We sell toys online under our own brand and want a small folding toy quadcopter with a camera and obstacle sensing. It ships in our own carton; breakage in the post and returns from first crashes eat the margin.

1. Volume is 200,000 a year. Factory cost, with battery but without handset, should be 9 dollars or less.
2. Folded, with everything fitted, it must lie within 170 × 155 × 80 mm. Open, with the propellers turning, it must stay within 300 × 300 mm.
3. The customer opens and folds it by hand, without tools or assembly. At full throttle it must stay open.
4. Ready to fly it weighs no more than 140 g, and it can lift a 6 g set of propeller guards.
5. It hovers for 0.13 h (just under 8 minutes) on a charge. A child can change the battery without tools or loose wires. The battery charges from a micro-USB lead, also when it is out of the aircraft.
6. It notices a pale wall 0.5 m away on any of its four sides, with the propellers turning.
7. The camera looks straight ahead or at least 65 degrees down. It is set by hand and stays where it is put.
8. It survives a 1 m fall onto a hard floor in any attitude.
9. A propeller that is held or jammed at full throttle must not burn out a motor or the electronics.
10. A customer can replace a broken propeller with one small screwdriver, and can replace the obstacle sensor without any tool.
11. It is used indoors and outdoors in calm, dry weather.

# The design

## What the numbers ask for

I budget 105 g ready to fly. That is 1.03 N, or 0.26 N a rotor in hover. Full throttle should lift 1.7 times the weight, 0.44 N a rotor; with the 6 g guards, 1.7 × 105 / 111 still leaves 1.6 times.

Hover takes about 12 W. One 600 mAh cell at 3.7 V holds 2.2 Wh, and 12 × 0.13 = 1.6 Wh is 70% of it.

A 1 m fall brings 0.105 × 9.81 × 1 = 1.0 J, perhaps onto one leg.

## Main choices

| Question | Taken | Alternative | Why it loses |
|---|---|---|---|
| Rotor drive | 120 mm propeller, geared 6.67:1 | Same propeller, direct | 2.7 mN m / 0.58 mN m per A = 4.7 A a motor, which bears 1.35 A for long |
| | | 60 mm propeller, direct | Ideal hover power goes with 1/diameter, so it doubles |
| Motor | Brushed, coreless | Brushless | Four three-phase drivers do not suit 9 dollars |
| Packing | Arms fold beside the body | Fixed arms, propellers off | 169 × 158 mm over the pods, where 155 is allowed, and the customer must assemble it |
| Obstacle sensing | Head above the blades | Low head, under the blades | A level beam spreading 10° rises 23 mm over the 132 mm to the discs' far edge, into the blades |
| Battery | Slide-in pack with blade contacts | Loose cell with a small plug | Loose wires, and a 2 A plug cannot carry 8.4 A |

## Folding past each other

The pivots sit at the ends of fixed stubs, at (±40, ±47.8) from the centre, which leaves only 37.5 mm from pivot to rotor. Open, the rotors stand 144.6 × 133.7 apart, with 13 mm between the discs on each side.

Two pods must park along each flank. The rear arm folds 129°, into the body's waist; the front arm folds 110° and its pod lies outside. Their centres end 24.9 mm apart and the pods are 24.2 across, so they clear by 0.7 mm. The blades are laid along the body by hand, slanted by 17 to 25° so that they clear each other, and their tips set the folded width of 153 mm.

## Holding an arm open

Each arm ends in a ring 9.5 mm long on a 6 mm post. A screw through the post draws both shells together, so the ring is held above and below. End play of 0.1 over a ring 8.2 wide lets the rotor rise or droop by 0.1 × 37.5 / 8.2 = 0.5 mm.

A steel leaf drops behind a cam at both ends of the swing. A moulded ABS spring would stand loaded in the carton for months and creep. At 3.6 N/mm with 1.4 mm of preload the leaf presses with 5 N, and with 8 N on the cam. Stress is about 8 × 12.4 / (4 × 0.4² / 6) = 930 MPa, hence hard-rolled 301 strip. Full-hard strip yields from about 965 MPa, only 4% more, so its temper and thickness must be settled before release. I estimate a holding torque of 32 mN m without friction, five times the rotor's 6.2 mN m peak.

The arm is symmetrical and carries the cams for both ends, so one mould serves all four corners. That is a direct answer to the cost aim.

## Drive in the pod

| | Hover | Full throttle | Available |
|---|---|---|---|
| Rotor speed | 5,300 rpm | 7,000 rpm | – |
| Rotor torque | 2.7 mN m | 4.8 mN m | 4.2 continuous, 6.2 peak |
| Motor speed | 35,300 rpm | 46,700 rpm | 60,000 without load |

Full throttle needs 3.7 × 46.7 / 60 + 1.6 × 0.55 = 3.8 V, slightly more than the cell's nominal 3.7 V, so it is there only while the charge is fresh. It also exceeds the continuous torque and is for short climbs.

A 9-tooth pinion drives a 60-tooth wheel of module 0.3. One moulding, the pod cover, holds both the motor's cradle and the lower bush, so the 10.5 mm centre distance is one moulded size. Two bronze bushes, 12.2 mm apart, carry the 2 mm steel shaft; lift passes from the wheel's hub into the upper one. Windows in the pod let the propeller's air past the motor.

Each hand of propeller has a drive of its own. On a common hexagon a customer could fit the wrong one, and the aircraft would flip at take-off. So the clockwise propeller sits on a 3 mm hexagon and the other on a 2.8 mm square. Even at its mouth, either bore is about 0.3 mm too narrow for the other's shaft. A wrong propeller stands almost 9 mm too high, and its screw, which reaches 3 mm, finds no thread.

## Sensor, camera and battery

Four infrared emitters sit 3 mm above the propeller hubs, tilted 12° up, so a 10° half-beam passes over the blades. The head plugs in on two hooks that let go at about 8 N, so it comes off by hand.

The camera turns on two trunnions. An O-ring on each is squeezed from 1 mm to 0.85 mm and holds the angle.

The pack slides in at the tail and carries its own charger. Its micro-USB socket lies 8 mm behind the aircraft's left flank, where a closed flank would keep the lead out. So the flank has an opening 11.6 mm wide and 9.6 mm high, for a lead whose grip measures up to 10.6 × 8.5 mm. It runs out through the belly, which saves a slide in the mould, and a rib stiffens the shell on each side of it. The arms must be open while the pack charges there. Two 6 A blades a pole cover the 8.4 A maximum, and a 10 A fuse follows the cell. A blocked motor would draw 3.7 / 0.55 = 6.7 A; the controller holds it to 2 A and stops all four after 0.3 s.

## Pieces and how they are made

At 200,000 a year moulds pay for themselves, and walls of about 1 mm keep cycles short. Each moulding is parted where its openings can be formed without slides; only the arm and its cover need one, for their hook.

| Pieces | Material | Process |
|---|---|---|
| Shells, trim, tray, arms, pod covers, sensor head, camera housing and clamp, battery case and lid | ABS | Injection moulded |
| Pinion, main gear | Acetal | Injection moulded, greased |
| Propellers A and B | PP, which bends in a strike | Injection moulded |
| Detent spring | Stainless 301 | Sheared and formed from strip |
| Rotor shafts A and B | 23MnB4 steel | Headed, tapped, hardened, ground |
| Three boards | FR4 | Etched and populated |

Motors, bushes, cell, camera, video board, connectors, lamps, O-rings and 29 screws are bought.

## Leads through a moving joint

Four leads an arm leave its open root downward and pass round the post in a trough of the lower stub. They never cross a closed hole, so the harness goes in with its plug on, and folding only slackens it.

## Building and repairing it

1. Build each arm: bushes, shaft, gear and grease, then the cover with motor and lamp. The hexagonal shaft goes with white and black motor leads, the square one with red and blue.
2. Fit camera, clamp, video board, tray and flight board into the lower shell.
3. Drop the arms on their posts, those with a hexagon at front left and rear right, add the springs and plug in the leads.
4. Close the shells with six screws from below.
5. Fit propellers, sensor head and battery.

A pod cover comes off with one screw and a hook, without opening the shells.

## Check against the brief

| Need | Verdict |
|---|---|
| 1. Cost | Not costed. Brushed motors, moulded gears and one arm for four corners serve it, but a priced list of parts and assembly must be set against the 9 dollars before release |
| 2. Size | Open met: 265 × 254 of 300 × 300. Folded, 153 × 140 × 72 lies within 170 × 155 × 80 only while the blades keep their slant: a degree more on both sides adds 1.8 mm. Nothing in the model holds them, so a clip or rest must be added |
| 3. Folding by hand, staying open | Tool-free folding met; holding torque to be tested |
| 4. Mass and guards | Mass not shown: 140 g is allowed, but 105 g is a budget and not yet a sum of the pieces, to be weighed; lift with guards calculated at 1.6 times the weight on a fresh charge, to be tested |
| 5. Hover and battery | Tool-free change met; 0.13 h calculated, to be tested. Charging met, in the aircraft through the opening in its left flank, and out of it |
| 6. Wall at 0.5 m | To be tested; I estimate 0.6 m |
| 7. Camera | Range met, 0 to 75°; hold to be tested |
| 8. 1 m fall | To be tested. The hinge and the flank at the charging opening are the likely places to crack |
| 9. Jammed propeller | Missed as long as firmware alone protects the motor. It limits the current to 2 A, then stops all four, which is to be tested |
| 10. Repairs | Met: one screw a propeller, sensor head pulls off |
| 11. Dry use | Dry air suits it; the motors are open to air, so not to water. Sensing outdoors isn't shown: sunlight can dull the infrared receiver, so the 0.5 m must be tested in full sun too |

A doubt about the mass:

- The walls may bring the mass to about 120 g. Hover power would rise by (120/105)^1.5 = 1.22, and 0.13 h would take 86% of the cell. The mass must be worked out from the pieces' volumes, and the walls thinned if the hover time falls short.

A trade-off I accept:

- The blades must be turned out of each other's way by hand when an arm is folded.

One weak spot I don't accept, as it can hurt a child; it must change before release:

- A jammed motor is protected by firmware alone; if that fails, 6.7 A heats it and the 10 A fuse holds. Each motor needs a cut-out that works without the firmware, tested to act before the motor gets dangerously hot, also at half throttle, where a jam draws 3.4 A and a fuse that carries the 2 A peak could hold.

The cut-out's kind, place and rating have to be worked out on jammed motors; it must still pass 1.6 A at full throttle and 2 A for 0.3 s. The model does not have it yet.

design.py (build123d, millimetres) builds the pieces and their assembly, and ends with product, the parts list, where each made piece names the folder of its shop programs. Its other words: bodies: what moves as one, the first standing still; joins: how the copies of a body hold; joints: a tree, each at 0 in the pose drawn; after: joints that move first; holds_by: the pair that keeps a setting, or hand, or load; flexible: thin and springy; stops: copies that meet at the end of a range; couples: gears, screws, belts and cables; followers: pushed along until they touch; cables: drawn only; order: each copy with the way it comes from, and how far; show: about six seconds of the product at work; comes_out: pulls right out; limbs: a latch, tab or flap that bends as part of its piece; yearly: how many are made in a year; spec: the ratings, loads, sizes and flows of such a product; drives: what moves each axis; tools: tool points with their payload; balances: it walks, flies, swims or balances. Part 1 of 3:

FILE: design.py
"""Folding toy quadcopter with an infrared turret.

The nose points to -y and the aircraft's left is +x. The pieces of the body are drawn in the aircraft's frame.
Arms and stubs are drawn about their pivot, x outward, at their height over the floor.
"""

import math
from functools import cache

from build123d import *


# ---- Layout
WALL = 1.0
SEAM = 29  # where the two shells meet
BELLY = 14
PIVOT_X, PIVOT_Y = 40, 47.8
ARM_LENGTH, ARM_ANGLE, STUB_ANGLE = 37.5, 30.5, 29.5  # angles from the cross axis
FRONT_FOLD, REAR_FOLD = 110, 129  # the rear pod tucks into the waist, the front pod lies outside it
PARKED_BLADES = {"front": 65, "rear": 73}  # how the blades lie along the folded aircraft's left side
# name: side (x), end (y), direction of the blades
CORNERS = {"front left": (1, -1, 53.2), "front right": (-1, -1, 131.2), "rear right": (-1, 1, 54), "rear left": (1, 1, 124.4)}

# ---- Screws
SMALL_SCREW, SMALL_PILOT, SMALL_CLEAR, SMALL_BOSS = (1.4, 4), 1.15, 1.6, 3.2
SHELL_SCREW, SHELL_PILOT, SHELL_CLEAR, SHELL_BOSS = (1.7, 5), 1.35, 1.9, 3.6
LONG_SCREW = (1.4, 8)
SHELL_SCREW_Z, HEAD_ROOM = 25.5, 3.7
PILOT_DEPTH = 3.9  # for a small screw through one wall
WAIST_SCREWS = [(-21, -21), (21, -21)]

# ---- Shells. Half plans run from the tail to the nose: tail (4 points), side (2), shoulder (1), flank (1), nose (4).
RIM = [(0, 59.3), (9, 58.9), (15, 57.7), (18.3, 54), (21, 24.4), (22.4, -9.3), (26.7, -13.3), (26.3, -55.5), (21.6, -62.3), (14.4, -68), (7.5, -70.2), (0, -70.5)]
EAVES = [(0, 55), (6, 54.8), (10.5, 54), (12.6, 51.5), (13, 24), (14.6, -3), (21.5, -21), (21.5, -49), (18, -50.5), (13, -51.5), (7, -52), (0, -52)]
KNEE_Z, EAVES_Z, LEAN = 35, 47, 0.1  # the side wall leans in up to the knee, where the facet begins
# y, height in the middle, drop at CROWN_X
ROOF = [(62, 42.2, 4), (45, 44.1, 4.5), (30, 45.2, 5), (0, 46, 5.5), (-20, 46, 5.8), (-37, 45.2, 5.5), (-50, 43.3, 5), (-62, 40, 4), (-73, 35.8, 3)]
CROWN_X = 24
LOWER_RIM = [*RIM[:5], (22.5, -5.8), (26.6, -14), *RIM[7:]]
CHINE = [(0, 58.7), (9, 58.3), (14.6, 57.2), (17.7, 53.7), (20.4, 24.4), (21.9, -6), (25.8, -14.2), (25.4, -51), (21, -56), (14, -60), (7.5, -61.7), (0, -62)]
KEEL = [(0, 57.4), (8, 57.1), (13.6, 56.2), (16, 53), (17.2, 24.4), (18, -6), (20.5, -15), (20.2, -47), (17, -50.5), (12, -53), (6.5, -53.8), (0, -54)]
CHINE_Z = 18
VENT, VENT_PITCH = [(15.2, 20.9), (18.3, 22.8), (18.5, 20.9), (15.3, 19)], 4.2
BELLY_VENT, BELLY_VENT_AT, BELLY_VENT_PITCH = (1.6, 11), (15.6, -27.5), 3.2
BUTTON_Y, BUTTON_D, BUTTON_NECK, BUTTON_ROOT, BUTTON_SLOT = 0.5, 6.8, 2.7, 6.4, 0.45
BUTTON_FLEX, BUTTON_PRESS, PLUNGER_Y = 0.5, 2.3, BUTTON_Y - 0.7  # the neck's thickness, its turn, and the plunger
SCOOP = [(12.8, -50.5), (12.75, -66)]
SCOOP_FLOOR = [(-46, 41.7, 5.2), (-54, 41, 4.7), (-61.6, 40.1, 4), (-68, 39.4, 3.5)]
GRILLE_SLOT = [(12.7, -49.8), (13.8, -51), (13.25, -60), (12.1, -60), (12, -52), (11.3, -51.2)]  # a millimetre wide at its ends
GRILLE_Z, GRILLE_SCREW, GRILLE_RIBS, GRILLE_PITCH = 38.2, (0, -47.2), 10, 2.3
TURRET_Y, WELL, WELL_Y, WELL_RADII, WELL_Z = -22.2, (26, 32), -21.7, (12.6, 8.5), 43.8  # radii: front, rear
TAIL_WELL, TAIL_Z, TAIL_FLOOR = [(11.8, 32.6), (15.4, 36.5), (15.4, 63)], 39, 1.2
TAIL_WINDOWS = [(44.5, (13, 17)), (37.9, (23, 5.8)), (50.6, (23, 4.8))]  # y and size, under the cap

# ---- Tail cap
CAP_PLAN = [(11.7, 32.75), (15.25, 36.6), (15.25, 53.6), (13.2, 55.6), (7, 56.3), (0, 56.5)]
CAP_HEIGHTS = [(31, 45.2), (45, 44.7), (53, 43.8), (58, 42.7)]
CAP_HUMP_X, CAP_PANEL_X = 10.5, 5.5
LENS_Y, LENS_D, LENS_Z, LENS_GLASS_D = 44.5, 7.4, 45.3, 5.2
CAP_GRILLE, CAP_RIBS, CAP_RIB_PITCH, CAP_RIB_W = [(5.5, 31), (4.2, 42.3)], 7, 1.1, 0.6
CAP_FRAME_W, CAP_FRAME_Z = 1.1, 45.1  # the raised border of the grille

# ---- Stubs and pivots
STUB = [(-32, 11.3), (4, 7.9), (9, 3.3)]
STUB_TOP, STUB_CEILING, STUB_BOTTOM, STUB_LEDGE = 33, 31.8, 19, 20.8
STUB_GROOVE, STUB_DIMPLE = (2.4, 3.2), {"front": -12, "rear": -19.5}
STUB_RIM, STUB_RIM_END = 21.9, -3.5  # the rim of the trough in which the leads pass under the arm
POST_D, POST_DRAFT, POST_TOP, WAIST_POST_TOP, THRUST_D = 6, 0.01, 31, 28, 8.2
PIVOT_SIDE_PLAY, PIVOT_END_PLAY = 0.2, 0.1
# The block that the open arm stands against; its tongue bears on the inside of the upper stub
STOP, STOP_TOP = [(3.5, -4.8), (6.4, -4.8), (3.7, -7.3), (1.2, -7.6), (1.2, -6.1)], 31
FOLD_STOP, FOLD_STOP_D = {"front": (9.8, 6), "rear": (14.6, 6)}, 3.2  # the post that the folded arm lies against
ROOT_POST, ROOT_POST_D = (17.3, 46.4), 3.6  # fills the corner where a rear stub meets the side
ROOT_RIB, LOWER_ROOT_RIBS, UPPER_ROOT_RIBS = (10, 1.1), [(24, -29.5), (24, -48)], [(25, -47), (20, 26), (20, 44)]

# ---- Fold detents. A leaf lies along x, y outward from the pivot, and is drawn as it sits
ROOT_R, CAM_R, CAM_CORNER = 4.5, 5.6, 0.5
CAM_ZS, SPRING_Z = {"front": (24.7, 28.8), "rear": (22.2, 24.7)}, {"front": 24.9, "rear": 21.5}  # each end has its own cam on the same arm
NOSE_ANGLE = {"front": 180 - FRONT_FOLD / 2, "rear": 180 - REAR_FOLD / 2}
SPRING_T, SPRING_H, SPRING_BEND_R = 0.4, 4, 1.8  # the radius of every bend, at the middle of the strip
NOSE_Y, NOSE_FLANK, NOSE_FLAT = 6.6, 55, 0.5  # NOSE_Y: the centre of the nose's bend
NOSE_TAIL, TAIL_FLANK = 0.45, 50  # the free end is short, so that it lifts clear of the stub's wall
FULCRUM_X, FULCRUM_W, FULCRUM_FOOT = 13, 1.3, 7
HEEL_L, HEEL_ANGLE, HEEL_FREE = 7, 6, 7  # the preload: as made, the bend at the fulcrum is HEEL_FREE sharper, and the nose stands 1.6 further in
LEAF_LIFT = 6  # degrees about the fulcrum; the cam takes 4.3 of them
EYE_CURL, EYE_PEG_D = 270, 3.25  # the eye is 3.2 inside, and grips its peg without play

# ---- Arm and pod
ARM_BOTTOM, ARM_TOP, BEAM_W, BEAM_EDGE = 22.2, 28.8, 10, 0.4
RING_TOP = STUB_CEILING - PIVOT_END_PLAY / 2  # the pivot ring reaches up into the upper stub
FLARE = [(19, 5), (24, 5.6), (29, 7)]
POD_R, POD_TOP, POD_BOTTOM, POD_BOTTOM_R = 12.1, 35, 16.4, 11.7
LOBE_R, BAR_R, BAR_TOP = 5.25, 4.3, 39
BAR_WINDOWS, BAR_WINDOW_PITCH, BAR_HOLE_D = 3, 3.3, 1.2
MAST_D, MAST_TOP = 7, 45
LEG_KNEE, FOOT_R, FIN = 13, 3.6, (6.6, 4.6, 9.4)  # the fin that hides the leads: reach, width, lower end
COVER_START, COVER_SCREW_X, LAMP_X = 10, 13, 18  # the cover ends clear of the stub, and the leads leave the beam there
ROOT_WALL, ROOT_WALL_XS = 1.9, (9, 15.5)  # the beam's walls are thicker at the root, and thin out between these places
COVER_LIP, HOOK_X, HOOK_Z, HOOK_W, HOOK_BARB = 0.4, ARM_LENGTH + POD_R - WALL - 0.3, 30.1, 3, 0.6
POD_VENT, POD_VENTS, POD_VENT_STEP = [(4.2, 1.6), (9.2, 4.5)], 4, 60  # between the spokes of the pod's floor

# ---- Drive
MODULE, PINION_TEETH, GEAR_TEETH, PINION_SHIFT, GEAR_BACKLASH, CENTRES = 0.3, 9, 60, 0.4, 0.06, 10.5
MOTOR_X = ARM_LENGTH - CENTRES
MOTOR_D, MOTOR_L, MOTOR_SHAFT_D, MOTOR_SHAFT_OUT, MOTOR_Z = 8, 16, 1, 5, 29.9
CRUSH_RIB_ANGLES, CRUSH_RIB_D, CRUSH = (-135, 135), 0.9, 0.1  # the ribs that push the motor into its cradle, and how far the can flattens each
CRADLE, CRADLE_TOP = [(2.2, 2.2), (9.2, 1.3), (9.2, 2.3), (2.2, 3.2)], 29.4  # one of the two webs from the can to the lower bush, about the motor's axis
PINION_L, PINION_BORE, PINION_Z, PINION_COLLAR = 3.4, 0.98, 30.6, (3.7, 0.8)
GEAR_Z, GEAR_RIM_Z, GEAR_FACE, GEAR_HUB_D, GEAR_HUB_L, GEAR_GRIP, GEAR_BORE = 31.5, 0.6, 1.5, 4, 9.8, 4.5, 1.87
BUSH_BORE, BUSH_D, BUSH_L, BUSH_SEAT_D, BUSH_ZS = 2, 4, 2, 3.94, (29.3, 41.5)
SHAFT_D, SHAFT_Z, SHAFT_L, SHAFT_HEX, SHAFT_HEX_L = 1.96, 28.3, 28, 3, 5.5
SHAFT_SQUARE = (2.8, 0.3)  # width and corner radius; it drives propeller B, and is as long as A's hexagon
PROP_SCREW, PROP_SCREW_PITCH, SHAFT_TAP_DRILL, SHAFT_TAP_DEPTH, SHAFT_DRILL_DEPTH = (1.6, 4), 0.35, 1.25, 3.6, 4.3

# ---- Propeller; z = 0 is the hub's top
PROP_Z, HUB_D, HUB_L, STEM_D, STEM_L = 59, 7.4, 3.4, 5.4, 12
HUB_WEB_Z, HUB_RING_D, HUB_RECESS_D = SHAFT_Z + SHAFT_L - PROP_Z, 5.2, 3.6
BLADE_PLAN = [(0.6, -3.6), (60.3, -5.8), (59.8, 4.6), (14, 11.9), (0.6, 0.8)]
# x, leading edge (y, z), trailing edge (y, z), thickness, camber
BLADE = [(0, (-3.9, -0.7), (14.5, -12.6), 1.2, 1.5), (14, (-4.4, -0.6), (12.2, -9.1), 1, 1.3), (30, (-5, -0.4), (9.7, -5.7), 0.92, 1),
         (45, (-5.6, -0.2), (7.3, -3.3), 0.88, 0.7), (61, (-6.2, -0.1), (4.8, -1.6), 0.86, 0.45)]
BLADE_EDGE = 0.78

# ---- Turret; drawn about its middle
HEAD_L, HEAD_W, HEAD_BOTTOM, HEAD_SPLIT, HEAD_TOP = 25.6, 23.4, 56, 62, 68.5  # the emitters stand above the propellers
HEAD_WALL, WELL_WINDOWS = 1.1, [(-32.2, (15, 5.6)), (-11.2, (15, 5.6))]  # y and size, under the turret
CREST_W, BAND_TOP, EAR_X, EAR_R, EAR_TOP = 19.2, HEAD_SPLIT + 3.3, 12.7, 7.5, HEAD_SPLIT + 4.2
TUBE_D, TUBE_X = 5.1, 13.7
TURRET_FOOT_TOP, NECK, TURRET_SCREWS = 45.6, (18, 22), [(-5.2, -7.9), (5.2, 7.9)]
TURRET_PEGS = [(5.4, -6), (-5.4, 7.6)]
TURRET_HOOK_Y, TURRET_HOOK_W, TURRET_HOOK_T, TURRET_BARB, TURRET_CATCH_Z = -3.2, 3, (1.8, 1.2), 0.6, 41
TURRET_BOARD, TURRET_BOARD_Z, SOLDER_ROOM = (18, 21), HEAD_BOTTOM + 1.8, (15.4, 4.8)
TURRET_PLUG_AT, TURRET_PLUG, TURRET_PLUG_Z, TURRET_PLUG_PLAY, TURRET_PIN_GRIP = (0, 3.4), (13.2, 5.6), 34.5, 0.25, 4.5
EMITTER_ANGLES, EMITTER_LEADS_AT, EMITTER_PORT_AT, EMITTER_BEHIND = (0, 90, 180, 270), 6.6, 12.3, 3.9
EMITTER_TILT = 12  # upward, so that a beam of 10 degrees each way passes over the blades
RECEIVER_Z, RECEIVER_BASE, RECEIVER_PITCH, LEAD_CROP = HEAD_TOP - 5.1, (5.8, 3.4), 2, 1.2

# ---- Battery and its bay
PACK_W, PACK_FRONT, PACK_REAR, PACK_BOW, PACK_Z, PACK_SPLIT, PACK_TOP, PACK_WALL = 28, -10, 56.8, 1.4, 15.1, 23.6, 25.9, 0.9
PACK_SIDE = 1  # the sides carry the weld, and are thicker than floor and roof
CELL, CELL_Y, CELL_TAPE = (25, 42, 7), 28.5, (18, 26, 1)
LATCH_W, LATCH_ROOT, LATCH_TIP, LATCH_CATCH, LATCH_BARB, LATCH_LIFT = 13, 39.5, 54, 53, 0.9, 5.6
LATCH_GRIP, LATCH_PLAY, LATCH_TRAVEL, LATCH_ROOT_T = (6.6, 1.2, 3.9), 0.2, 1.45, 1.3
PULL_LIP, BAY_FLOOR_END, PACK_NOSE, MOUTH_CHAMFER = (16, 1.3, 6.1), 55.6, 1, 0.6
BAY_WINDOW, BAY_WINDOW_Y = (23.5, 47), 16.5
PACK_BOARD, PACK_BOARD_Y, PACK_BOARD_Z = (25.4, 15), -1.3, 17.6
# The power connector has four blades at 2 mm pitch, two for each pole.
CONTACT_PITCH, CONTACT_BLADE, BAY_HEADER, PACK_SOCKET = 2, (0.5, 6.2, 3), (9.2, 4), (9.2, 7.5, 5)
CONTACT_Y, CONTACT_Z = PACK_FRONT - 1.1, PACK_BOARD_Z + 0.8 + PACK_SOCKET[2] / 2  # the face of the bay's header, and the middle of its blades
SKIRT_Z, BAY_RIBS = 22.6, (-10.4, 3.2, 25.5, 46.3)  # the first two stand beside the charging opening
USB_Y, CELL_PADS = -3.6, [(-9.8, 4), (9.8, 4)]
USB_OPENING = (11.6, 24.6)  # width and upper end
BAY_W, TRAY_Z, TRAY_SCREWS = 28.6, 26.1, [(-17.6, 12), (17.6, 12)]
TRAY_WINDOWS = [(PACK_FRONT - 4, 10.5), (14.5, 31.5), (34.5, 51.5)]  # the first is open in front, where the header's blades pass

# ---- Boards and connectors
BOARD_T, PIN_PITCH, PIN = 0.8, 2.54, 0.64  # 2.54 mm headers, square pins
HEADER_WINDOW = (4 * PIN_PITCH + 0.5, PIN_PITCH + 0.5)
BOARD_RESTS = {"front": (15.3, -37), "rear": (13, 8.5)}
FLIGHT_BOARD, FLIGHT_BOARD_Y, FLIGHT_BOARD_Z = (34, 57), -17.5, 30
BOARD_SCREWS = [(-14, -14.2), (14, -14.2)]
ARM_SOCKET_X, ARM_SOCKET_Y = 13.3, {"front": -27, "rear": -2.5}
VIDEO_SOCKET = (10.5, -42)
PH_PITCH, PH_SOCKET, PH_PLUG_TOP = 2, (5.9, 4.5, 6), 8  # JST PH: the size of a two-way socket, and the mated height
AERIAL_PAD, BAROMETER_AT, TURRET_SOCKET_H = (-14.5, -44), (7, -9.5), 8.5
SWITCH_H, SWITCH_TRAVEL = 9.5, 0.25
VIDEO_BOARD, VIDEO_AT, VIDEO_HOLES = (20, 22), (0, -34, 19.5), [(-7.6, -8.6), (7.6, 8.6)]

# ---- Camera; drawn about its tilt axis
CAMERA_AT, CAMERA, CAMERA_TILT = (0, -59, 19), (17, 10, 11), 75
TRUNNION_D, TRUNNION_X, ORING_X, ORING_SEAT_D = 3, 12.3, 10.75, 4.7
CAMERA_BACK_WALL = 1.2
CAMERA_BAY, CAMERA_BAY_Y = (17.6, 16.2), -59.3
CAMERA_SCREWS, LUG_X, LUG_L, LUG_W, LUG_T = [(-6.1, 2.3), (6.1, 2.3)], 5.3, 9.3, 3, 1.6
CLAMP_Z, CLAMP_SCREWS = 27, [(-14.6, -56), (14.6, -56)]

SUB, CLIP = Mode.SUBTRACT, Mode.INTERSECT
UP, DOWN = (Align.CENTER, Align.CENTER, Align.MIN), (Align.CENTER, Align.CENTER, Align.MAX)


# ---------------------------------------------------------------- Features that every moulding uses
def pin(at, z0, z1, d, draft=1, mode=Mode.ADD):
    """A round boss or hole, d across at z0, that narrows toward z1."""
    far = d - 2 * abs(z1 - z0) * math.tan(math.radians(draft))
    foot = Plane((*at, z0), z_dir=(0, 0, z1 - z0))
    add(Solid.make_cone(d / 2, far / 2, abs(z1 - z0), foot) if draft else Solid.make_cylinder(d / 2, abs(z1 - z0), foot), mode=mode)


def inward(points, by):
    """The corners of a closed outline, moved in by so much."""
    ring = list(zip(points[-1:] + points[:-1], points, points[1:] + points[:1]))
    way = math.copysign(1, sum(b[0] * c[1] - c[0] * b[1] for _, b, c in ring))
    moved = []
    for a, b, c in ring:
        m, n = (Vector(p[1] - q[1], q[0] - p[0]).normalized() * way for p, q in ((a, b), (b, c)))
        step = (m + n) * (by / (1 + m.dot(n)))
        moved.append((b[0] + step.X, b[1] + step.Y))
    return moved


def prism(points, z0, z1, draft=1, radius=0, place=Location(), mode=Mode.ADD):
    """A rib, pad or pocket with this outline at z0, that narrows toward z1."""
    by, faces = abs(z1 - z0) * math.tan(math.radians(draft)), []
    for z, inset in ((z0, 0), (z1, by)):
        face = Face(Wire.make_polygon([(x, y, z) for x, y in inward(points, inset)]))
        faces.append(face.fillet_2d(radius - inset, face.vertices()) if radius else face)
    add(place * Solid.make_loft([face.outer_wire() for face in faces], ruled=True), mode=mode)


def tapered(*levels, mode=Mode.ADD):
    """A rib or pocket through (outline, z) levels."""
    add(Solid.make_loft([Wire.make_polygon([(x, y, z) for x, y in points]) for points, z in levels], ruled=True), mode=mode)


def oblong(at, size):
    return [(at[0] + i * size[0] / 2, at[1] + j * size[1] / 2) for i, j in ((1, 1), (-1, 1), (-1, -1), (1, -1))]


def span(x0, x1, y0, y1):
    return [(x1, y1), (x0, y1), (x0, y0), (x1, y0)]


def both_sides(half):
    """A closed outline from its half at +x."""
    return list(half) + [(-x, y) for x, y in reversed(half) if x]


def both_flanks(half):
    """A closed outline from its half at +y."""
    return list(half) + [(x, -y) for x, y in reversed(half) if y]


def polar(r, angle):
    return r * math.cos(math.radians(angle)), r * math.sin(math.radians(angle))


def turned(profile, x=0, mode=Mode.ADD):
    """A body of revolution with this (r, z) profile, about the upright through x."""
    add(Pos(x, 0) * Solid.revolve(Face(Wire.make_polygon([(r, 0, z) for r, z in profile])), 360, Axis.Z), mode=mode)


def row(count, pitch):
    return [(k - (count - 1) / 2) * pitch for k in range(count)]


def slope(angle):
    return math.tan(math.radians(angle))


class Corner:
    """One of the four corners of the aircraft."""

    def __init__(self, number, name):
        self.n, self.name, self.end = number, name, name.split()[0]
        self.sx, self.sy, self.blades = CORNERS[name]
        self.hand = -self.sx * self.sy  # +1: the arm folds anticlockwise and its propeller turns clockwise
        self.fold = FRONT_FOLD if self.end == "front" else REAR_FOLD
        self.pivot = (self.sx * PIVOT_X, self.sy * PIVOT_Y)
        self.heading = self.direction(ARM_ANGLE)
        self.arm = Location((*self.pivot, 0), (0, 0, self.heading))
        self.stub = Location((*self.pivot, 0), (0, 0, self.direction(STUB_ANGLE)))
        self.spring_z = SPRING_Z[self.end]
        # One spring serves both hands, turned over.
        self.spring = self.arm * Rot(0, 0, -self.hand * (NOSE_ANGLE[self.end] + 90)) * Pos(0, 0, self.spring_z + SPRING_H / 2) * Rot(90 - 90 * self.hand, 0, 0) * Pos(0, 0, -SPRING_H / 2)
        self.rotor = Location(self.on_arm(ARM_LENGTH, 0, 0), (0, 0, self.blades))
        self.socket = Location((self.sx * ARM_SOCKET_X, ARM_SOCKET_Y[self.end], FLIGHT_BOARD_Z + BOARD_T), (0, 0, 90 * self.sx))

    def direction(self, angle):
        return (angle if self.sx > 0 else 180 - angle) * self.sy

    def on_arm(self, x, y, z):
        """A point in the arm's frame; +y is the side to which it folds."""
        return tuple((self.arm * Pos(x, y * self.hand, z)).position)


def flat(place, x, y=0):
    return tuple((place * Pos(x, y)).position)[:2]


corners = [Corner(number, name) for number, name in enumerate(CORNERS, 1)]

# Where the detent's leaf runs, and the centre of its eye
LEAF_Y = NOSE_Y + SPRING_BEND_R - 2 * polar(SPRING_BEND_R, NOSE_FLANK)[0] + polar(NOSE_FLAT, NOSE_FLANK)[1]
LEAF_L = FULCRUM_X - 2 * polar(SPRING_BEND_R, NOSE_FLANK)[1] - polar(NOSE_FLAT, NOSE_FLANK)[0]
EYE_AT = tuple(Vector(FULCRUM_X, LEAF_Y - SPRING_BEND_R) + Vector(HEEL_L, 2 * SPRING_BEND_R).rotate(Axis.Z, -HEEL_ANGLE))[:2]


# ---------------------------------------------------------------- The skin. With an inset, each form gives the room that lies so far inside it.
def curve(points):
    return Edge.make_spline(points, parameters=list(range(len(points))))


def plan(half, z, inset=0):
    """A shell's outline at one height."""
    p = [Vector(x, y, z) for x, y in inward(both_sides(half), inset)]
    return Wire([curve(p[-3:] + p[:4]), curve(p[3:6]), Edge.make_line(p[5], p[6]), Edge.make_line(p[6], p[7]), curve(p[7:16]),
                 Edge.make_line(p[15], p[16]), Edge.make_line(p[16], p[17]), curve(p[17:20])])


def under(rows, lower=0):
    """All that lies under a crowned surface."""
    sections = []
    for y, z, drop in rows:
        top = [Vector(x, y, z - lower * (1.15 + 0.15 * (x / CROWN_X) ** 2) - drop * abs(x / CROWN_X) ** 3) for x in range(-28, 29, 7)]
        sections.append(Wire([curve(top), *Wire.make_polygon([top[-1], (28, y, 0), (-28, y, 0), top[0]], close=False).edges()]))
    return Solid.make_loft(sections)


def well_outline(z, inset=0):
    """The oval in which the turret stands."""
    face = Face(Wire.make_polygon([(x, y, z) for x, y in inward(oblong((0, WELL_Y), WELL), inset)]))
    face = face.fillet_2d(WELL_RADII[0] - inset, face.vertices().sort_by(Axis.Y)[:2])
    return face.fillet_2d(WELL_RADII[1] - inset, face.vertices().sort_by(Axis.Y)[-2:]).outer_wire()


def upper_stub(end):
    outline = both_flanks(STUB)
    with BuildPart() as stub:
        prism(outline, SEAM, STUB_TOP, 2)
        chamfer(stub.edges().group_by(Axis.Z)[-1], 0.4)
        with BuildPart(mode=SUB):
            prism(inward(outline, STUB_GROOVE[0]), STUB_TOP + 0.1, STUB_TOP - 0.25, 20)
            prism(inward(outline, STUB_GROOVE[1]), STUB_TOP + 0.1, STUB_TOP - 0.3, -20, mode=SUB)
        pin((STUB_DIMPLE[end], 0), STUB_TOP + 0.1, STUB_TOP - 0.25, 1.9, 30, SUB)
    return stub.part


@cache
def upper_form(inset=0):
    low, sunk = SEAM - 9 * bool(inset), 0.55 * inset
    with BuildPart() as scoop:
        prism(inward(both_sides(SCOOP), -2.1 * inset), 36, 48, -1)
        add(under(SCOOP_FLOOR, inset), mode=SUB)
    with BuildPart() as form:
        add(Solid.make_loft([plan(RIM, low, inset + LEAN * (low - SEAM)), plan(RIM, KNEE_Z - sunk, inset + LEAN * (KNEE_Z - SEAM)), plan(EAVES, EAVES_Z - sunk, 1.1 * inset)], ruled=True))
        add(under(ROOF, inset), mode=CLIP)
        add(scoop.part, mode=SUB)
        add(Solid.make_loft([well_outline(WELL_Z - inset, 0.1 - inset), well_outline(48, -0.1 - inset)], ruled=True), mode=SUB)
        prism(inward(both_sides(TAIL_WELL), -TAIL_FLOOR * inset), TAIL_Z - TAIL_FLOOR * inset, 48, -1, mode=SUB)
        for c in corners:
            if inset:
                prism(inward(both_flanks(STUB), inset - 0.1), SEAM - 3, STUB_TOP - (STUB_TOP - STUB_CEILING) * inset / WALL, 2, place=c.stub)
            else:
                add(c.stub * upper_stub(c.end))
    return form.part


def cheek(side, inset=0):
    """The outline of one of the two cheeks that carry the camera."""
    outline = inward(span(CAMERA_BAY[0] / 2 - 2, TRUNNION_X + 1.7, CAMERA_AT[1] - 4.6, CAMERA_AT[1] + 6), inset)
    return [(side * x, y) for x, y in outline]


@cache
def lower_form(inset=0):
    rim, share = RIM if inset else LOWER_RIM, inset / WALL
    chine = [*CHINE[:5], (21.8, -9.4), (25.9, -13.6), *CHINE[7:]] if inset else CHINE
    with BuildPart() as form:
        levels = [plan(KEEL, BELLY + inset, 0.45 * inset), plan(chine, CHINE_Z + 0.55 * inset, inset), plan(rim, SEAM + 0.55 * inset, inset)]
        add(Solid.make_loft(levels, ruled=True))
        for c in corners:
            prism(inward(both_flanks(STUB), inset), SEAM + 0.4 * share, STUB_BOTTOM + inset, 1, place=c.stub)
        for side in (1, -1):
            prism(cheek(side, inset), 26, BELLY + 1 + 4 * share ** 3, 1)
    return form.part


# ---------------------------------------------------------------- Upper shell and its trim
def button_outline(grow=0):
    with BuildSketch() as outline:
        with Locations((0, BUTTON_Y)):
            Circle(BUTTON_D / 2 + grow)
            Rectangle(BUTTON_NECK + 2 * grow, BUTTON_ROOT - BUTTON_Y + (0 if grow else 1), align=(Align.CENTER, Align.MIN))
    return outline.sketch


def shell_screws():
    return [c.pivot for c in corners] + WAIST_SCREWS


def tail_screws():
    return [(-CAP_HUMP_X, LENS_Y), (CAP_HUMP_X, LENS_Y)]


def turret_plug_at():
    return TURRET_PLUG_AT[0], TURRET_Y + TURRET_PLUG_AT[1]


def side_vents():
    with BuildPart() as vents:
        for side in (1, -1):
            for k in range(2):
                prism([(side * x, y - k * VENT_PITCH) for x, y in VENT], 35.6, 46, -0.6, 0.3)
    return vents.part


@cache
def make_upper_shell():
    top = ROOF[3][1]
    socket = inward(oblong(turret_plug_at(), TURRET_PLUG), -TURRET_PLUG_PLAY)
    hooks = inward(oblong((0, TURRET_Y + TURRET_HOOK_Y), (TURRET_PLUG[0], TURRET_HOOK_W + 0.8)), -0.1)
    with BuildPart() as fittings:
        for at in shell_screws():
            pin(at, SHELL_SCREW_Z + WALL, 44, SHELL_BOSS - 0.2, -0.6)
        pin(GRILLE_SCREW, GRILLE_Z + WALL, 46, SMALL_BOSS, -1)
        pin((0, PLUNGER_Y), FLIGHT_BOARD_Z + BOARD_T + SWITCH_H + 0.05, top, 1.8, -2)  # the limp tongue lets its plunger rest on the switch
        prism(oblong((0, BUTTON_Y + 1), (13, 13)), top - 1.5, top, -20, 4)
        prism(inward([*socket[:2], *((x, hooks[2][1]) for x, _ in socket[2:])], -1.25), TURRET_CATCH_Z, WELL_Z, -1, 1.8)  # the turret's socket
        for x, y in UPPER_ROOT_RIBS:
            for side in (1, -1):
                prism(oblong((side * x, y), ROOT_RIB), SEAM + 0.3, 44, -0.6)
        add(upper_form(WALL / 2), mode=CLIP)
    with BuildPart() as shell:
        add(upper_form())
        add(upper_form(WALL), mode=SUB)
        add(fittings.part)
        for c in corners:
            pin(flat(c.spring, FULCRUM_X - 3, LEAF_Y), c.spring_z + SPRING_H + 0.2, STUB_CEILING + 0.3, 1.6, -1)  # holds the detent spring down
        for at in shell_screws():
            pin(at, SHELL_SCREW_Z, STUB_CEILING - 0.2, SHELL_PILOT, 0, SUB)
        pin(GRILLE_SCREW, GRILLE_Z, GRILLE_Z + WALL + PILOT_DEPTH - 0.2, SMALL_PILOT, 0, SUB)
        for at in tail_screws():
            pin(at, TAIL_Z - 2, TAIL_Z + 1, SMALL_CLEAR, 0, SUB)
        prism(socket, TURRET_CATCH_Z - 0.2, WELL_Z + 1, 0, 0.8, mode=SUB)
        prism(inward(socket, 0.1), WELL_Z - 0.5, WELL_Z + 0.1, -40, 0.8, mode=SUB)  # lead-in
        prism(hooks, TURRET_CATCH_Z - 0.2, WELL_Z + 1, 0, 0.3, mode=SUB)
        for z, radius, windows in ((WELL_Z, 2.7, WELL_WINDOWS), (TAIL_Z, 2, TAIL_WINDOWS)):
            for y, size in windows:
                prism(oblong((0, y), size), z - 2, z + 1, 0, radius, mode=SUB)
        prism(both_sides(GRILLE_SLOT), 37, 46, 0, mode=SUB)
        add(side_vents(), mode=SUB)
        # The power button is a tongue of the shell, with a thin neck.
        extrude(Pos(0, 0, top - 2) * (button_outline(BUTTON_SLOT) - button_outline()), 3, mode=SUB)
        prism(span(-BUTTON_NECK / 2 - 0.2, BUTTON_NECK / 2 + 0.2, BUTTON_Y + BUTTON_D / 2, BUTTON_ROOT), top - 2, top - BUTTON_FLEX, 5, mode=SUB)
        with BuildSketch(Plane.XY.offset(top - 0.2)):
            with Locations((0, BUTTON_Y)):
                Circle(2.2)
                Circle(1.7, mode=SUB)
            with Locations((0, BUTTON_Y - 2)):
                Rectangle(1.6, 2, mode=SUB)
            with Locations((0, BUTTON_Y - 1.1)):
                SlotOverall(2.8, 0.5, rotation=90)
        extrude(amount=1, mode=SUB)
    return shell.part


def cap_plan(z, inset):
    p = [Vector(x, y, z) for x, y in inward(both_sides(CAP_PLAN), inset)]
    return Wire([curve(p[2:9]), *Wire.make_polygon(p[8:] + p[:3], close=False).edges()])


@cache
def cap_form(inset=0):
    sections = []
    for y, z in CAP_HEIGHTS:
        at = lambda x, dz: Vector(x, y, z + dz - 1.1 * inset)
        edges = [Edge.make_three_point_arc(at(-CAP_PANEL_X + 0.3, -0.2), at(0, 0.2), at(CAP_PANEL_X - 0.3, -0.2)), Edge.make_line(at(-16, -12), at(16, -12))]
        for s in (1, -1):
            edges += [Edge.make_line(at(s * (CAP_PANEL_X - 0.3), -0.2), at(s * (CAP_PANEL_X + 0.3), -1.1)), Edge.make_line(at(s * 16, -2.9), at(s * 16, -12)),
                      Edge.make_three_point_arc(at(s * (CAP_PANEL_X + 0.3), -1.1), at(s * CAP_HUMP_X, 0), at(s * 16, -2.9))]
        sections.append(Wire(edges))
    with BuildPart() as form:
        add(Solid.make_loft(sections))
        if not inset:
            prism(inward(both_sides(CAP_GRILLE), -CAP_FRAME_W), CAP_FRAME_Z, CAP_FRAME_Z - 1.5, -20, 0.6)
        add(Solid.make_loft([cap_plan(TAIL_Z - bool(inset), inset), cap_plan(47, inset + 0.25)], ruled=True), mode=CLIP)
        prism(inward(both_sides(CAP_GRILLE), -inset), LENS_Z - 1.2 - inset, 47, -8, mode=SUB)
    return form.part


@cache
def make_tail_cap():
    with BuildPart() as cap:
        add(cap_form())
        for at in tail_screws():
            with Locations(at):  # a dummy lens in its bezel
                turned([(0, LENS_Z - 3), (LENS_D / 2 + 0.1, LENS_Z - 3), (LENS_D / 2, LENS_Z - 0.2), (LENS_D / 2 - 0.2, LENS_Z), (LENS_D / 2 - 0.6, LENS_Z), (LENS_GLASS_D / 2 + 0.3, LENS_Z - 0.35),
                        (LENS_GLASS_D / 2, LENS_Z - 0.35), (LENS_GLASS_D / 2 - 0.4, LENS_Z + 0.05), (0, LENS_Z + 0.15)])
        for k in range(CAP_RIBS):
            prism(span(-CAP_RIB_W / 2, CAP_RIB_W / 2, CAP_PLAN[0][1] + 0.4, CAP_GRILLE[1][1] - 0.5), LENS_Z - 1.3, LENS_Z - 0.85, 12, place=Pos((k - CAP_RIBS // 2) * CAP_RIB_PITCH, 0))
        add(cap_form(WALL), mode=SUB)
        for at in tail_screws():
            pin(at, TAIL_Z, LENS_Z - 1, SMALL_BOSS, -1)
            pin(at, TAIL_Z - 1, TAIL_Z + PILOT_DEPTH, SMALL_PILOT, 0, SUB)
    return cap.part


@cache
def make_nose_grille():
    front = GRILLE_SLOT[-1][1]
    with BuildPart() as grille:
        prism(inward(both_sides(GRILLE_SLOT), 0.06), GRILLE_Z, 45, 0.5)
        add(under(ROOF, 0.12), mode=CLIP)
        for k in range(GRILLE_RIBS):
            prism(oblong(((k - (GRILLE_RIBS - 1) / 2) * GRILLE_PITCH, front + 0.6), (1.1, 2)), 41.6, 44, -2, mode=SUB)
        prism(span(-5, 5, front + 0.5, GRILLE_SCREW[1] + 2.4), GRILLE_Z, GRILLE_Z + WALL, 2, 0.5)
        pin(GRILLE_SCREW, GRILLE_Z - 1, GRILLE_Z + 2, SMALL_CLEAR, 0, SUB)
    return grille.part


# ---------------------------------------------------------------- Arm, pod and leg
def beam_outline(z, inset=0, start=None):
    """The beam in plan, from its round root (or from x = start) into the pod."""
    flare = [Vector(x, y - inset, z) for x, y in FLARE]
    other = [Vector(p.X, -p.Y, z) for p in flare]
    edges = [Edge.make_three_point_arc(*flare), Edge.make_three_point_arc(*other), Edge.make_line(flare[-1], other[-1])]
    half, root = BEAM_W / 2 - inset, ROOT_R - inset
    if start:
        return Wire(edges + Wire.make_polygon([flare[0], (start, half, z), (start, -half, z), other[0]], close=False).edges())
    for s, points in ((1, flare), (-1, other)):
        edges += Wire.make_polygon([points[0], (5.5, s * half, z), (0, s * root, z)], close=False).edges()
    return Wire(edges + [Edge.make_three_point_arc((0, root, z), (-root, 0, z), (0, -root, z))])


def bar_outline(z, r):
    with BuildSketch() as outline:
        SlotCenterToCenter(CENTRES, 2 * r)
    return Pos((MOTOR_X + ARM_LENGTH) / 2, 0, z) * outline.wire()


@cache
def arm_form(inset=0):
    low, share = ARM_BOTTOM - bool(inset), inset / WALL
    with BuildPart() as form:
        if inset:
            channel = [(ROOT_R + 0.1 - 0.4 * (1 - share), BEAM_W / 2 - inset), *((x, y - 1.1 * inset) for x, y in FLARE)]
            prism(both_flanks(channel), low, ARM_TOP - inset, 0.7)
            pin((ARM_LENGTH, 0), low, POD_TOP - inset, 2 * (POD_R - inset), 0.8)
        else:
            add(Solid.make_loft([beam_outline(low), beam_outline(ARM_TOP - BEAM_EDGE, 0.08), beam_outline(ARM_TOP, 0.08 + BEAM_EDGE)], ruled=True))
            turned([(0, low), (POD_R, low), (POD_R - 0.18, POD_TOP), (POD_R - 0.45, POD_TOP + 0.3), (POD_R - 0.95, POD_TOP + 0.3), (POD_R - 1.15, POD_TOP), (0, POD_TOP)], ARM_LENGTH)
        # The motor's lobe narrows into the bar that covers the pinion; its step keeps the motor in its socket.
        step = MOTOR_Z + 0.3 + 0.6 * (1 - share)
        turned([(0, low), (LOBE_R - inset, low), (LOBE_R - inset - 0.1, step), (LOBE_R - 1.5 * inset - 0.11, step + 0.02), (BAR_R + 0.1 - inset - 0.4 * share, BAR_TOP - 1.2 - inset), (0, BAR_TOP - 1.2 - inset)], MOTOR_X)
        bar = [bar_outline(POD_TOP - 2, BAR_R + 0.3 - inset), bar_outline(BAR_TOP - inset - 0.4, BAR_R - inset), bar_outline(BAR_TOP - inset, BAR_R - 0.4 - inset)]
        add(Solid.make_loft(bar, ruled=True))
        if not inset:
            turned([(0, POD_TOP), (MAST_D / 2 + 0.2, POD_TOP), (MAST_D / 2, MAST_TOP - 0.4), (MAST_D / 2 - 0.4, MAST_TOP), (0, MAST_TOP)], ARM_LENGTH)
    return form.part


def bar_windows():
    """Air from the propeller reaches the motor through the sides of the bar."""
    with BuildPart() as windows:
        for side in (1, -1):
            for k in range(BAR_WINDOWS):
                prism(oblong((MOTOR_X + 3.4 + k * BAR_WINDOW_PITCH, side * (BAR_R - 0.25)), (1.9, 1.7)), POD_TOP - 2, BAR_TOP - 1.1, 1)
    return windows.part


def hook_window(length=3):
    return Solid.make_box(length, HOOK_W + 0.8, 2, Plane((ARM_LENGTH + POD_R - 1.5, -HOOK_W / 2 - 0.4, HOOK_Z)))


def cam_outline(end, z):
    """The spring's nose bears on one rounded corner of the cam when the arm is open, and on the other when it is folded."""
    draft, first = ((level - ARM_BOTTOM) * slope(0.6) for level in (z, CAM_ZS[end][0]))
    orbit, apart = CAM_R - CAM_CORNER, SPRING_BEND_R + SPRING_T / 2 + CAM_CORNER - first
    angle = NOSE_ANGLE[end] + math.degrees(math.acos((NOSE_Y ** 2 + orbit ** 2 - apart ** 2) / (2 * NOSE_Y * orbit)))
    centre = Vector(*polar(orbit, angle), z)
    out, to_nose = Vector(*polar(1, angle)), (Vector(*polar(NOSE_Y, NOSE_ANGLE[end]), z) - centre).normalized()
    corner = [centre + way * (CAM_CORNER - draft) for way in (out, (out + to_nose).normalized(), to_nose)]
    foot = corner[-1] + to_nose.rotate(Axis.Z, -90) * 1.2
    other = [Vector(p.X, -p.Y, z) for p in (*corner, foot)]
    ramps = Wire.make_polygon([corner[-1], foot, other[-1], other[-2]], close=False).edges()
    return Wire([Edge.make_three_point_arc(*corner), *ramps, Edge.make_three_point_arc(*other[:3]), Edge.make_three_point_arc(other[0], (draft - CAM_R, 0, z), corner[0])])


def spring_runs():
    """The leaf from its tail to its eye, as (straight, bend) pairs; a positive bend turns away from the pivot."""
    return [(NOSE_TAIL, TAIL_FLANK + NOSE_FLANK), (NOSE_FLAT, -NOSE_FLANK), (LEAF_L, -HEEL_ANGLE), (HEEL_L, EYE_CURL)]


def spring_tail():
    """Where the middle of the strip begins, and its heading there."""
    heading = Vector(*polar(1, -TAIL_FLANK))
    return Vector(0, NOSE_Y) + heading.rotate(Axis.Z, -90) * SPRING_BEND_R - heading * NOSE_TAIL, heading


@cache
def make_detent_spring():
    """Its eye is sprung onto a peg, and its back lies on a fulcrum. At 3.6 N/mm, and with 0.2 lost in play, the nose presses with 5 N at rest and 8 N on the cam.

    It holds the open arm on its stop with 32 mN m, or about 55 with friction: five times the rotor's peak torque, and more."""
    at, heading = spring_tail()
    with BuildPart() as spring:
        with BuildSketch():
            with BuildLine():
                for length, angle in spring_runs():
                    bend = JernArc(Line(at, at + heading * length) @ 1, heading, SPRING_BEND_R, angle)
                    at, heading = bend @ 1, bend % 1
            trace(line_width=SPRING_T)
        extrude(amount=SPRING_H, dir=(0, 0, 1))
    return spring.part


def motor_ribs(bottom, top, crush, lead_in):
    """Two round ribs on the motor's inner side; lead_in: +1 if the can comes from above, -1 from below."""
    rib = CRUSH_RIB_D / 2
    mouth, root = (top, bottom) if lead_in > 0 else (bottom, top)
    with Locations(*[Pos(*polar(MOTOR_D / 2 - crush + rib, angle)) for angle in CRUSH_RIB_ANGLES]):
        turned([(0, root), (rib, root), (rib, mouth - 0.6 * lead_in), (0.1, mouth), (0, mouth)], MOTOR_X)


@cache
def make_arm():
    seat, bore, mast = BUSH_ZS[1], (POST_D + PIVOT_SIDE_PLAY) / 2, MAST_D / 2 - 0.8
    with BuildPart() as arm:
        add(arm_form())
        # Pivot ring and cams
        turned([(0, ARM_TOP - WALL), (ROOT_R - 0.15, ARM_TOP - WALL), (ROOT_R - 0.3, RING_TOP - 0.2), (THRUST_D / 2, RING_TOP), (0, RING_TOP)])
        for end, heights in CAM_ZS.items():
            add(Solid.make_loft([cam_outline(end, z) for z in heights], ruled=True))
        add(arm_form(WALL), mode=SUB)
        add(bar_windows(), mode=SUB)
        pin((MOTOR_X, 0), BAR_TOP - 2, BAR_TOP + 1, BAR_HOLE_D, 0, SUB)
        # Thick root walls, the ribs at the motor's front, pivot bore, bush seat, cover boss and the hook's window
        thick, thin, hidden = (BEAM_W / 2 - wall for wall in (ROOT_WALL, WALL + 0.15, WALL / 2))
        for side in (1, -1):
            pad = [(ROOT_R - 0.5, thick), (ROOT_WALL_XS[0], thick), (ROOT_WALL_XS[1], thin), (ROOT_WALL_XS[1], hidden), (ROOT_R - 0.5, hidden)]
            prism([(x, side * y) for x, y in pad], ARM_TOP - 0.6, ARM_BOTTOM, 0.6)
        motor_ribs(ARM_TOP - WALL, MOTOR_Z + 0.5, 0.03, -1)
        turned([(0, ARM_BOTTOM), (bore + 0.3, ARM_BOTTOM), (bore, ARM_BOTTOM + 0.3), (bore - POST_DRAFT * (RING_TOP - ARM_BOTTOM), RING_TOP), (0, RING_TOP)], mode=SUB)
        turned([(0, POD_TOP), (mast + 0.05, POD_TOP), (mast - 0.05, seat - 0.7), (BUSH_SEAT_D / 2, seat), (BUSH_SEAT_D / 2, seat + BUSH_L), (1.3, seat + BUSH_L), (1.3, MAST_TOP), (0, MAST_TOP)], ARM_LENGTH, SUB)
        pin((COVER_SCREW_X, 0), ARM_BOTTOM + 1.4, ARM_TOP - 0.5, SMALL_BOSS, -1)
        pin((COVER_SCREW_X, 0), ARM_BOTTOM, ARM_BOTTOM + 1.4 + PILOT_DEPTH, SMALL_PILOT, 0, SUB)
        add(hook_window(), mode=SUB)
    return arm.part


@cache
def cover_form(inset=0):
    top = ARM_BOTTOM + bool(inset)
    bore, floor = MOTOR_D / 2 + 0.05, POD_BOTTOM + inset
    with BuildPart() as form:
        turned([(0, top), (POD_R - inset, top), (POD_BOTTOM_R + 0.1 - inset, POD_BOTTOM + 0.8 + 0.9 * inset), (POD_BOTTOM_R - 0.7 - 0.5 * inset, floor), (0, floor)], ARM_LENGTH)
        if inset < WALL:
            turned([(0, top), (LOBE_R - inset, top), (LOBE_R - 0.12 - inset, LEG_KNEE), (FOOT_R - inset, 0.6 + inset), (FOOT_R - 0.7 - inset, inset), (0, inset)], MOTOR_X)
        else:  # the motor's socket, with the step on which the can stands; it is open to the air that passes through the pod
            rest = MOTOR_Z - MOTOR_L
            turned([(0, top), (bore + 0.2, top), (bore + 0.2, ARM_BOTTOM), (bore + 0.09, ARM_BOTTOM - 0.5), (bore, rest), (bore - 0.6, rest), (bore - 0.7, LEG_KNEE - 2), (FOOT_R - WALL, WALL), (0, WALL)], MOTOR_X)
        # The leads rise in a fin on the leg's inner side.
        prism(span(MOTOR_X - FIN[0] + 1.05 * inset, MOTOR_X - 1, inset - FIN[1] / 2, FIN[1] / 2 - inset), top - 0.1, FIN[2] + inset, 0.6, 1.6 - inset)
    return form.part


def hook_profile():
    """The hook at the pod's outer end, as (x, z)."""
    face, catch = HOOK_X, HOOK_Z + 0.2
    return [(face - 1.35, POD_BOTTOM + 0.5), (face - 1.16, catch + 1.6), (face - 0.1, catch + 1.6), (face + HOOK_BARB, catch + 0.45), (face + HOOK_BARB, catch), (face, catch),
            (face, ARM_BOTTOM), (face + 0.7, ARM_BOTTOM), (face + 0.3, POD_BOTTOM + 1.2), (face - 0.5, POD_BOTTOM + 0.5)]

@cache
def make_pod_cover():
    """The arm's underside: beam cover, lower pod, motor socket and leg."""
    plate, seat, inside = ARM_BOTTOM - WALL, BUSH_ZS[0], POD_R - WALL - 0.1
    with BuildPart() as cover:
        add(cover_form())
        add(Solid.make_loft([beam_outline(plate, 0.1, COVER_START + 0.1), beam_outline(ARM_BOTTOM, 0, COVER_START)], ruled=True))
        prism(span(ROOT_WALL_XS[1] + 0.3, MOTOR_X, WALL + 0.2 - BEAM_W / 2, BEAM_W / 2 - WALL - 0.2), ARM_BOTTOM, ARM_BOTTOM + COVER_LIP, 5)  # it locates in the beam
        pin((COVER_SCREW_X, 0), plate + 0.5, ARM_BOTTOM + 1.4, 5.1, 1)
        add(cover_form(WALL), mode=SUB)
        # Inside: the motor's cradle and ribs, the tower of the lower bush, four locating tabs, the hook and the air's way out
        with BuildPart():  # the can lies in the cradle along its whole length, which sets the gears' distance
            for side in (1, -1):
                prism([(MOTOR_X + x, side * y) for x, y in CRADLE], CRADLE_TOP, POD_BOTTOM + 0.5, -0.55)
            turned([(0, POD_BOTTOM), (MOTOR_D / 2, POD_BOTTOM), (MOTOR_D / 2, CRADLE_TOP - 0.5), (MOTOR_D / 2 + 0.3, CRADLE_TOP), (0, CRADLE_TOP)], MOTOR_X, SUB)
        motor_ribs(MOTOR_Z - MOTOR_L - 0.2, ARM_BOTTOM - 0.6, CRUSH, 1)
        for angle in row(POD_VENTS, POD_VENT_STEP):
            prism(both_flanks(POD_VENT), POD_BOTTOM - 1, POD_BOTTOM + WALL + 0.2, 0, 1, Location((ARM_LENGTH, 0, 0), (0, 0, angle)), SUB)
        turned([(0, POD_BOTTOM + 0.5), (BUSH_D / 2 + 1.25, POD_BOTTOM + 0.5), (BUSH_D / 2 + 1, seat + BUSH_L), (0, seat + BUSH_L)], ARM_LENGTH)
        turned([(0, POD_BOTTOM), (BUSH_D / 2 + 0.25, POD_BOTTOM), (BUSH_D / 2, seat - WALL), (1.4, seat - WALL), (1.4, seat), (BUSH_SEAT_D / 2, seat), (BUSH_SEAT_D / 2, seat + BUSH_L - 0.3),
                (BUSH_D / 2 + 0.2, seat + BUSH_L), (0, seat + BUSH_L)], ARM_LENGTH, SUB)
        for angle in (60, 120, 240, 300):
            place = Location((ARM_LENGTH, 0, 0), (0, 0, angle))
            prism(span(inside - 1.2, inside + 0.3, -0.6, 0.6), POD_BOTTOM + 0.8, ARM_BOTTOM, 0.6, place=place)
            prism(span(inside - 1.1, inside + 0.03, -0.52, 0.52), ARM_BOTTOM, ARM_BOTTOM + 1.6, 2, place=place)
        with BuildPart(mode=Mode.ADD):
            with BuildSketch(Plane.XZ):
                Polygon(*hook_profile(), align=None)
            extrude(amount=HOOK_W, both=True)
            prism(oblong((ARM_LENGTH + POD_R, 0), (8, HOOK_W + 0.2)), POD_BOTTOM, HOOK_Z + 2, 0.6, mode=CLIP)
        pin((COVER_SCREW_X, 0), plate - 1, ARM_BOTTOM + 0.4, 3.1, 1, SUB)
        pin((COVER_SCREW_X, 0), plate, ARM_TOP, SMALL_CLEAR, 0, SUB)
        pin((LAMP_X, 0), plate - 1, ARM_BOTTOM + 1, 3.1, 0, SUB)
    return cover.part


# ---------------------------------------------------------------- Propellers
def blade_line(row, depth):
    """Points across the blade: its upper face (depth 0), its lower face (1), or between them."""
    x, lead, trail, thickness, camber = row
    points, slant = [], math.hypot(1, (trail[1] - lead[1]) / (trail[0] - lead[0]))
    for s in (0, 0.1, 0.25, 0.45, 0.65, 0.85, 1):
        belly = 4 * s ** 0.75 * (1 - s ** 0.75)
        z = lead[1] + (trail[1] - lead[1]) * s + camber * 4 * s * (1 - s) - depth * slant * (BLADE_EDGE + (thickness - BLADE_EDGE) * belly + s * (slant - 1))
        points.append(Vector(x, lead[0] + (trail[0] - lead[0]) * s, z))
    return points


@cache
def propeller_form():
    """Turns clockwise, seen from above; the bore for its shaft is still to be cut."""
    sections = []
    for row in BLADE:
        upper, lower = blade_line(row, 0), blade_line(row, 1)
        sections.append(Wire([Edge.make_spline(upper), Edge.make_line(upper[-1], lower[-1]), Edge.make_spline(lower[::-1]), Edge.make_line(lower[0], upper[0])]))
    with BuildPart() as blade:
        add(Solid.make_loft(sections))
        with BuildSketch(Plane.XY.offset(-15)) as outline:
            Polygon(*BLADE_PLAN, align=None)
            fillet(outline.vertices().sort_by(Axis.X)[-2:], 2.8)
            fillet(outline.vertices().sort_by(Axis.Y)[-1], 1)
        extrude(amount=17, mode=CLIP)
    with BuildPart() as propeller:
        turned([(0, 0), (HUB_D / 2 - 0.3, 0), (HUB_D / 2, -0.4), (HUB_D / 2, -HUB_L), (STEM_D / 2 + 0.15, -HUB_L - 2.2), (STEM_D / 2, -STEM_L), (0, -STEM_L)])
        with PolarLocations(0, 2):
            add(blade.part)
        turned([(0, 1), (HUB_RING_D / 2, 1), (HUB_RING_D / 2 - 0.05, -0.4), (HUB_RECESS_D / 2, -0.4), (HUB_RECESS_D / 2 - 0.05, HUB_WEB_Z + WALL), (0.9, HUB_WEB_Z + WALL), (0.9, HUB_WEB_Z - 1), (0, HUB_WEB_Z - 1)], mode=SUB)
    return propeller.part


def shaft_bore(outline, radius=0):
    """The hexagon and the square each keep the other hand's shaft out."""
    prism(outline, HUB_WEB_Z, -STEM_L - 1, -0.55, radius, mode=SUB)
    pin((0, 0), -STEM_L - 0.01, -STEM_L + 0.7, 4.1, 40, SUB)


@cache
def make_propeller_a():
    """Turns clockwise, seen from above."""
    with BuildPart() as propeller:
        add(propeller_form())
        shaft_bore([polar((SHAFT_HEX + 0.04) / math.sqrt(3), 60 * k) for k in range(6)])
    return propeller.part


@cache
def make_propeller_b():
    """Turns anticlockwise."""
    width, radius = SHAFT_SQUARE
    with BuildPart() as propeller:
        add(mirror(propeller_form(), Plane.XZ, mode=Mode.PRIVATE))
        shaft_bore(oblong((0, 0), (width + 0.04, width + 0.04)), radius)
    return propeller.part


# ---------------------------------------------------------------- Turret
def along_y(profile, length, draft_from, draft_to):
    """A body with this (x, z, radius) half profile; its ends lean in, from the first height to the second."""
    with BuildPart() as body:
        with BuildSketch(Plane.XZ) as section:
            Polygon(*both_sides([(x, z) for x, z, _ in profile]), align=None)
            for x, z, radius in profile:
                if radius:
                    fillet([v for v in section.vertices() if abs(abs(v.X) - x) + abs(v.Y - z) < 1e-6], radius)
        extrude(amount=length, both=True)
        prism(oblong((0, 0), (60, length)), draft_from, draft_to, 1.5, mode=CLIP)
    return body.part


@cache
def hood_form(inset=0):
    low = HEAD_SPLIT - bool(inset)
    with BuildPart() as form:
        add(along_y([(CREST_W / 2 - inset, low, 0), (CREST_W / 2 - 0.15 - inset, HEAD_TOP - inset, 1.7 - inset)], HEAD_L - 2 * inset, low, HEAD_TOP + 1.5))
        add(along_y([(HEAD_W / 2 - inset, low, 0), (HEAD_W / 2 - 0.1 - inset, BAND_TOP - inset, 1.6 - inset)], HEAD_L - 0.8 - 2.1 * inset, low, HEAD_TOP + 1.5))
        if not inset:
            for side in (1, -1):
                pin((side * (EAR_X - EAR_R), 0), low, EAR_TOP, 2 * EAR_R, 3)
    return form.part


@cache
def tub_form(inset=0):
    top = HEAD_SPLIT + bool(inset)
    with BuildPart() as form:
        add(along_y([(HEAD_W / 2 - inset, top, 0), (HEAD_W / 2 - 0.15 - inset, HEAD_BOTTOM + inset, 3.5 - inset)], HEAD_L - 2 * inset, top, HEAD_BOTTOM - 2))
    return form.part


def emitter_place():
    """The flange of the emitter that looks along +x; z is its beam."""
    return Location((EMITTER_PORT_AT, 0, HEAD_SPLIT), (0, 90 - EMITTER_TILT, 0)) * Pos(0, 0, -EMITTER_BEHIND)


def emitter_ports():
    return [Rot(0, 0, angle) * emitter_place() * Solid.make_cylinder(1.55, 6.5, Plane((0, 0, 1), (1, 0, 0), (0, 0, 1))) for angle in EMITTER_ANGLES]


def side_tubes(half):
    """half: +1 on the hood, -1 on the tub."""
    start = HEAD_W / 2 - 0.6
    for angle in (0, 180):
        add(Rot(0, 0, angle) * Solid.make_cylinder(TUBE_D / 2, TUBE_X - start, Plane((start, 0, HEAD_SPLIT), (0, half, 0), (1, 0, 0)), 180))


@cache
def make_turret_hood():
    with BuildPart() as hood:
        add(hood_form())
        add(hood_form(HEAD_WALL), mode=SUB)
        side_tubes(1)
        add(emitter_ports(), mode=SUB)
        # A sleeve round the receiver keeps the emitters' own light off it
        pin((0, 0), RECEIVER_Z - 0.6, HEAD_TOP - 0.5, RECEIVER_BASE[0] + 2.3, -0.6)
        turned([(0, RECEIVER_Z - 0.6), (RECEIVER_BASE[0] / 2 + 0.35, RECEIVER_Z - 0.6), (RECEIVER_BASE[0] / 2 + 0.15, RECEIVER_Z - 0.3), (RECEIVER_BASE[0] / 2 + 0.1, HEAD_TOP - HEAD_WALL),
                (2.6, HEAD_TOP - HEAD_WALL), (2.6, HEAD_TOP), (0, HEAD_TOP)], mode=SUB)
        for at in TURRET_SCREWS:
            pin(at, TURRET_BOARD_Z + BOARD_T, HEAD_TOP - 0.5, SMALL_BOSS, -0.6)
            pin(at, TURRET_BOARD_Z, HEAD_BOTTOM - WALL + LONG_SCREW[1] + 0.7, SMALL_PILOT, 0, SUB)
    return hood.part


@cache
def make_turret_tub():
    with BuildPart() as tub:
        add(tub_form())
        add(tub_form(HEAD_WALL), mode=SUB)
        side_tubes(-1)
        add(emitter_ports(), mode=SUB)
        for at in TURRET_SCREWS:
            pin(at, HEAD_BOTTOM + 0.5, TURRET_BOARD_Z, 3.8, 2)
            pin(at, HEAD_BOTTOM - 1, HEAD_SPLIT, SMALL_CLEAR, 0, SUB)
        for at, size in ((TURRET_PLUG_AT, HEADER_WINDOW), ((0, 0), SOLDER_ROOM), ((0, 0), SOLDER_ROOM[::-1])):  # 1.8 of room under the board's joints
            prism(oblong(at, size), HEAD_BOTTOM - 1, TURRET_BOARD_Z, 0, mode=SUB)
        for at in TURRET_PEGS:
            pin(at, HEAD_BOTTOM - 1, HEAD_BOTTOM + 1.5, 1.6, 0, SUB)
    return tub.part


@cache
def turret_base_form(inset=0):
    def neck(z, more):
        face = Face(Wire.make_polygon([(x, y, z) for x, y in inward(oblong((0, 0), NECK), more)]))
        return face.fillet_2d(5 - more, face.vertices()).outer_wire()

    foot = lambda z, more: Pos(0, -TURRET_Y) * well_outline(z, more)
    levels = [foot(WELL_Z - bool(inset), 0.3 + inset), foot(TURRET_FOOT_TOP - 0.8 * inset, 0.4 + inset), neck(TURRET_FOOT_TOP + 1.6 - 0.8 * inset, inset), neck(HEAD_BOTTOM - inset, 0.15 + inset)]
    return Solid.make_loft(levels, ruled=True)
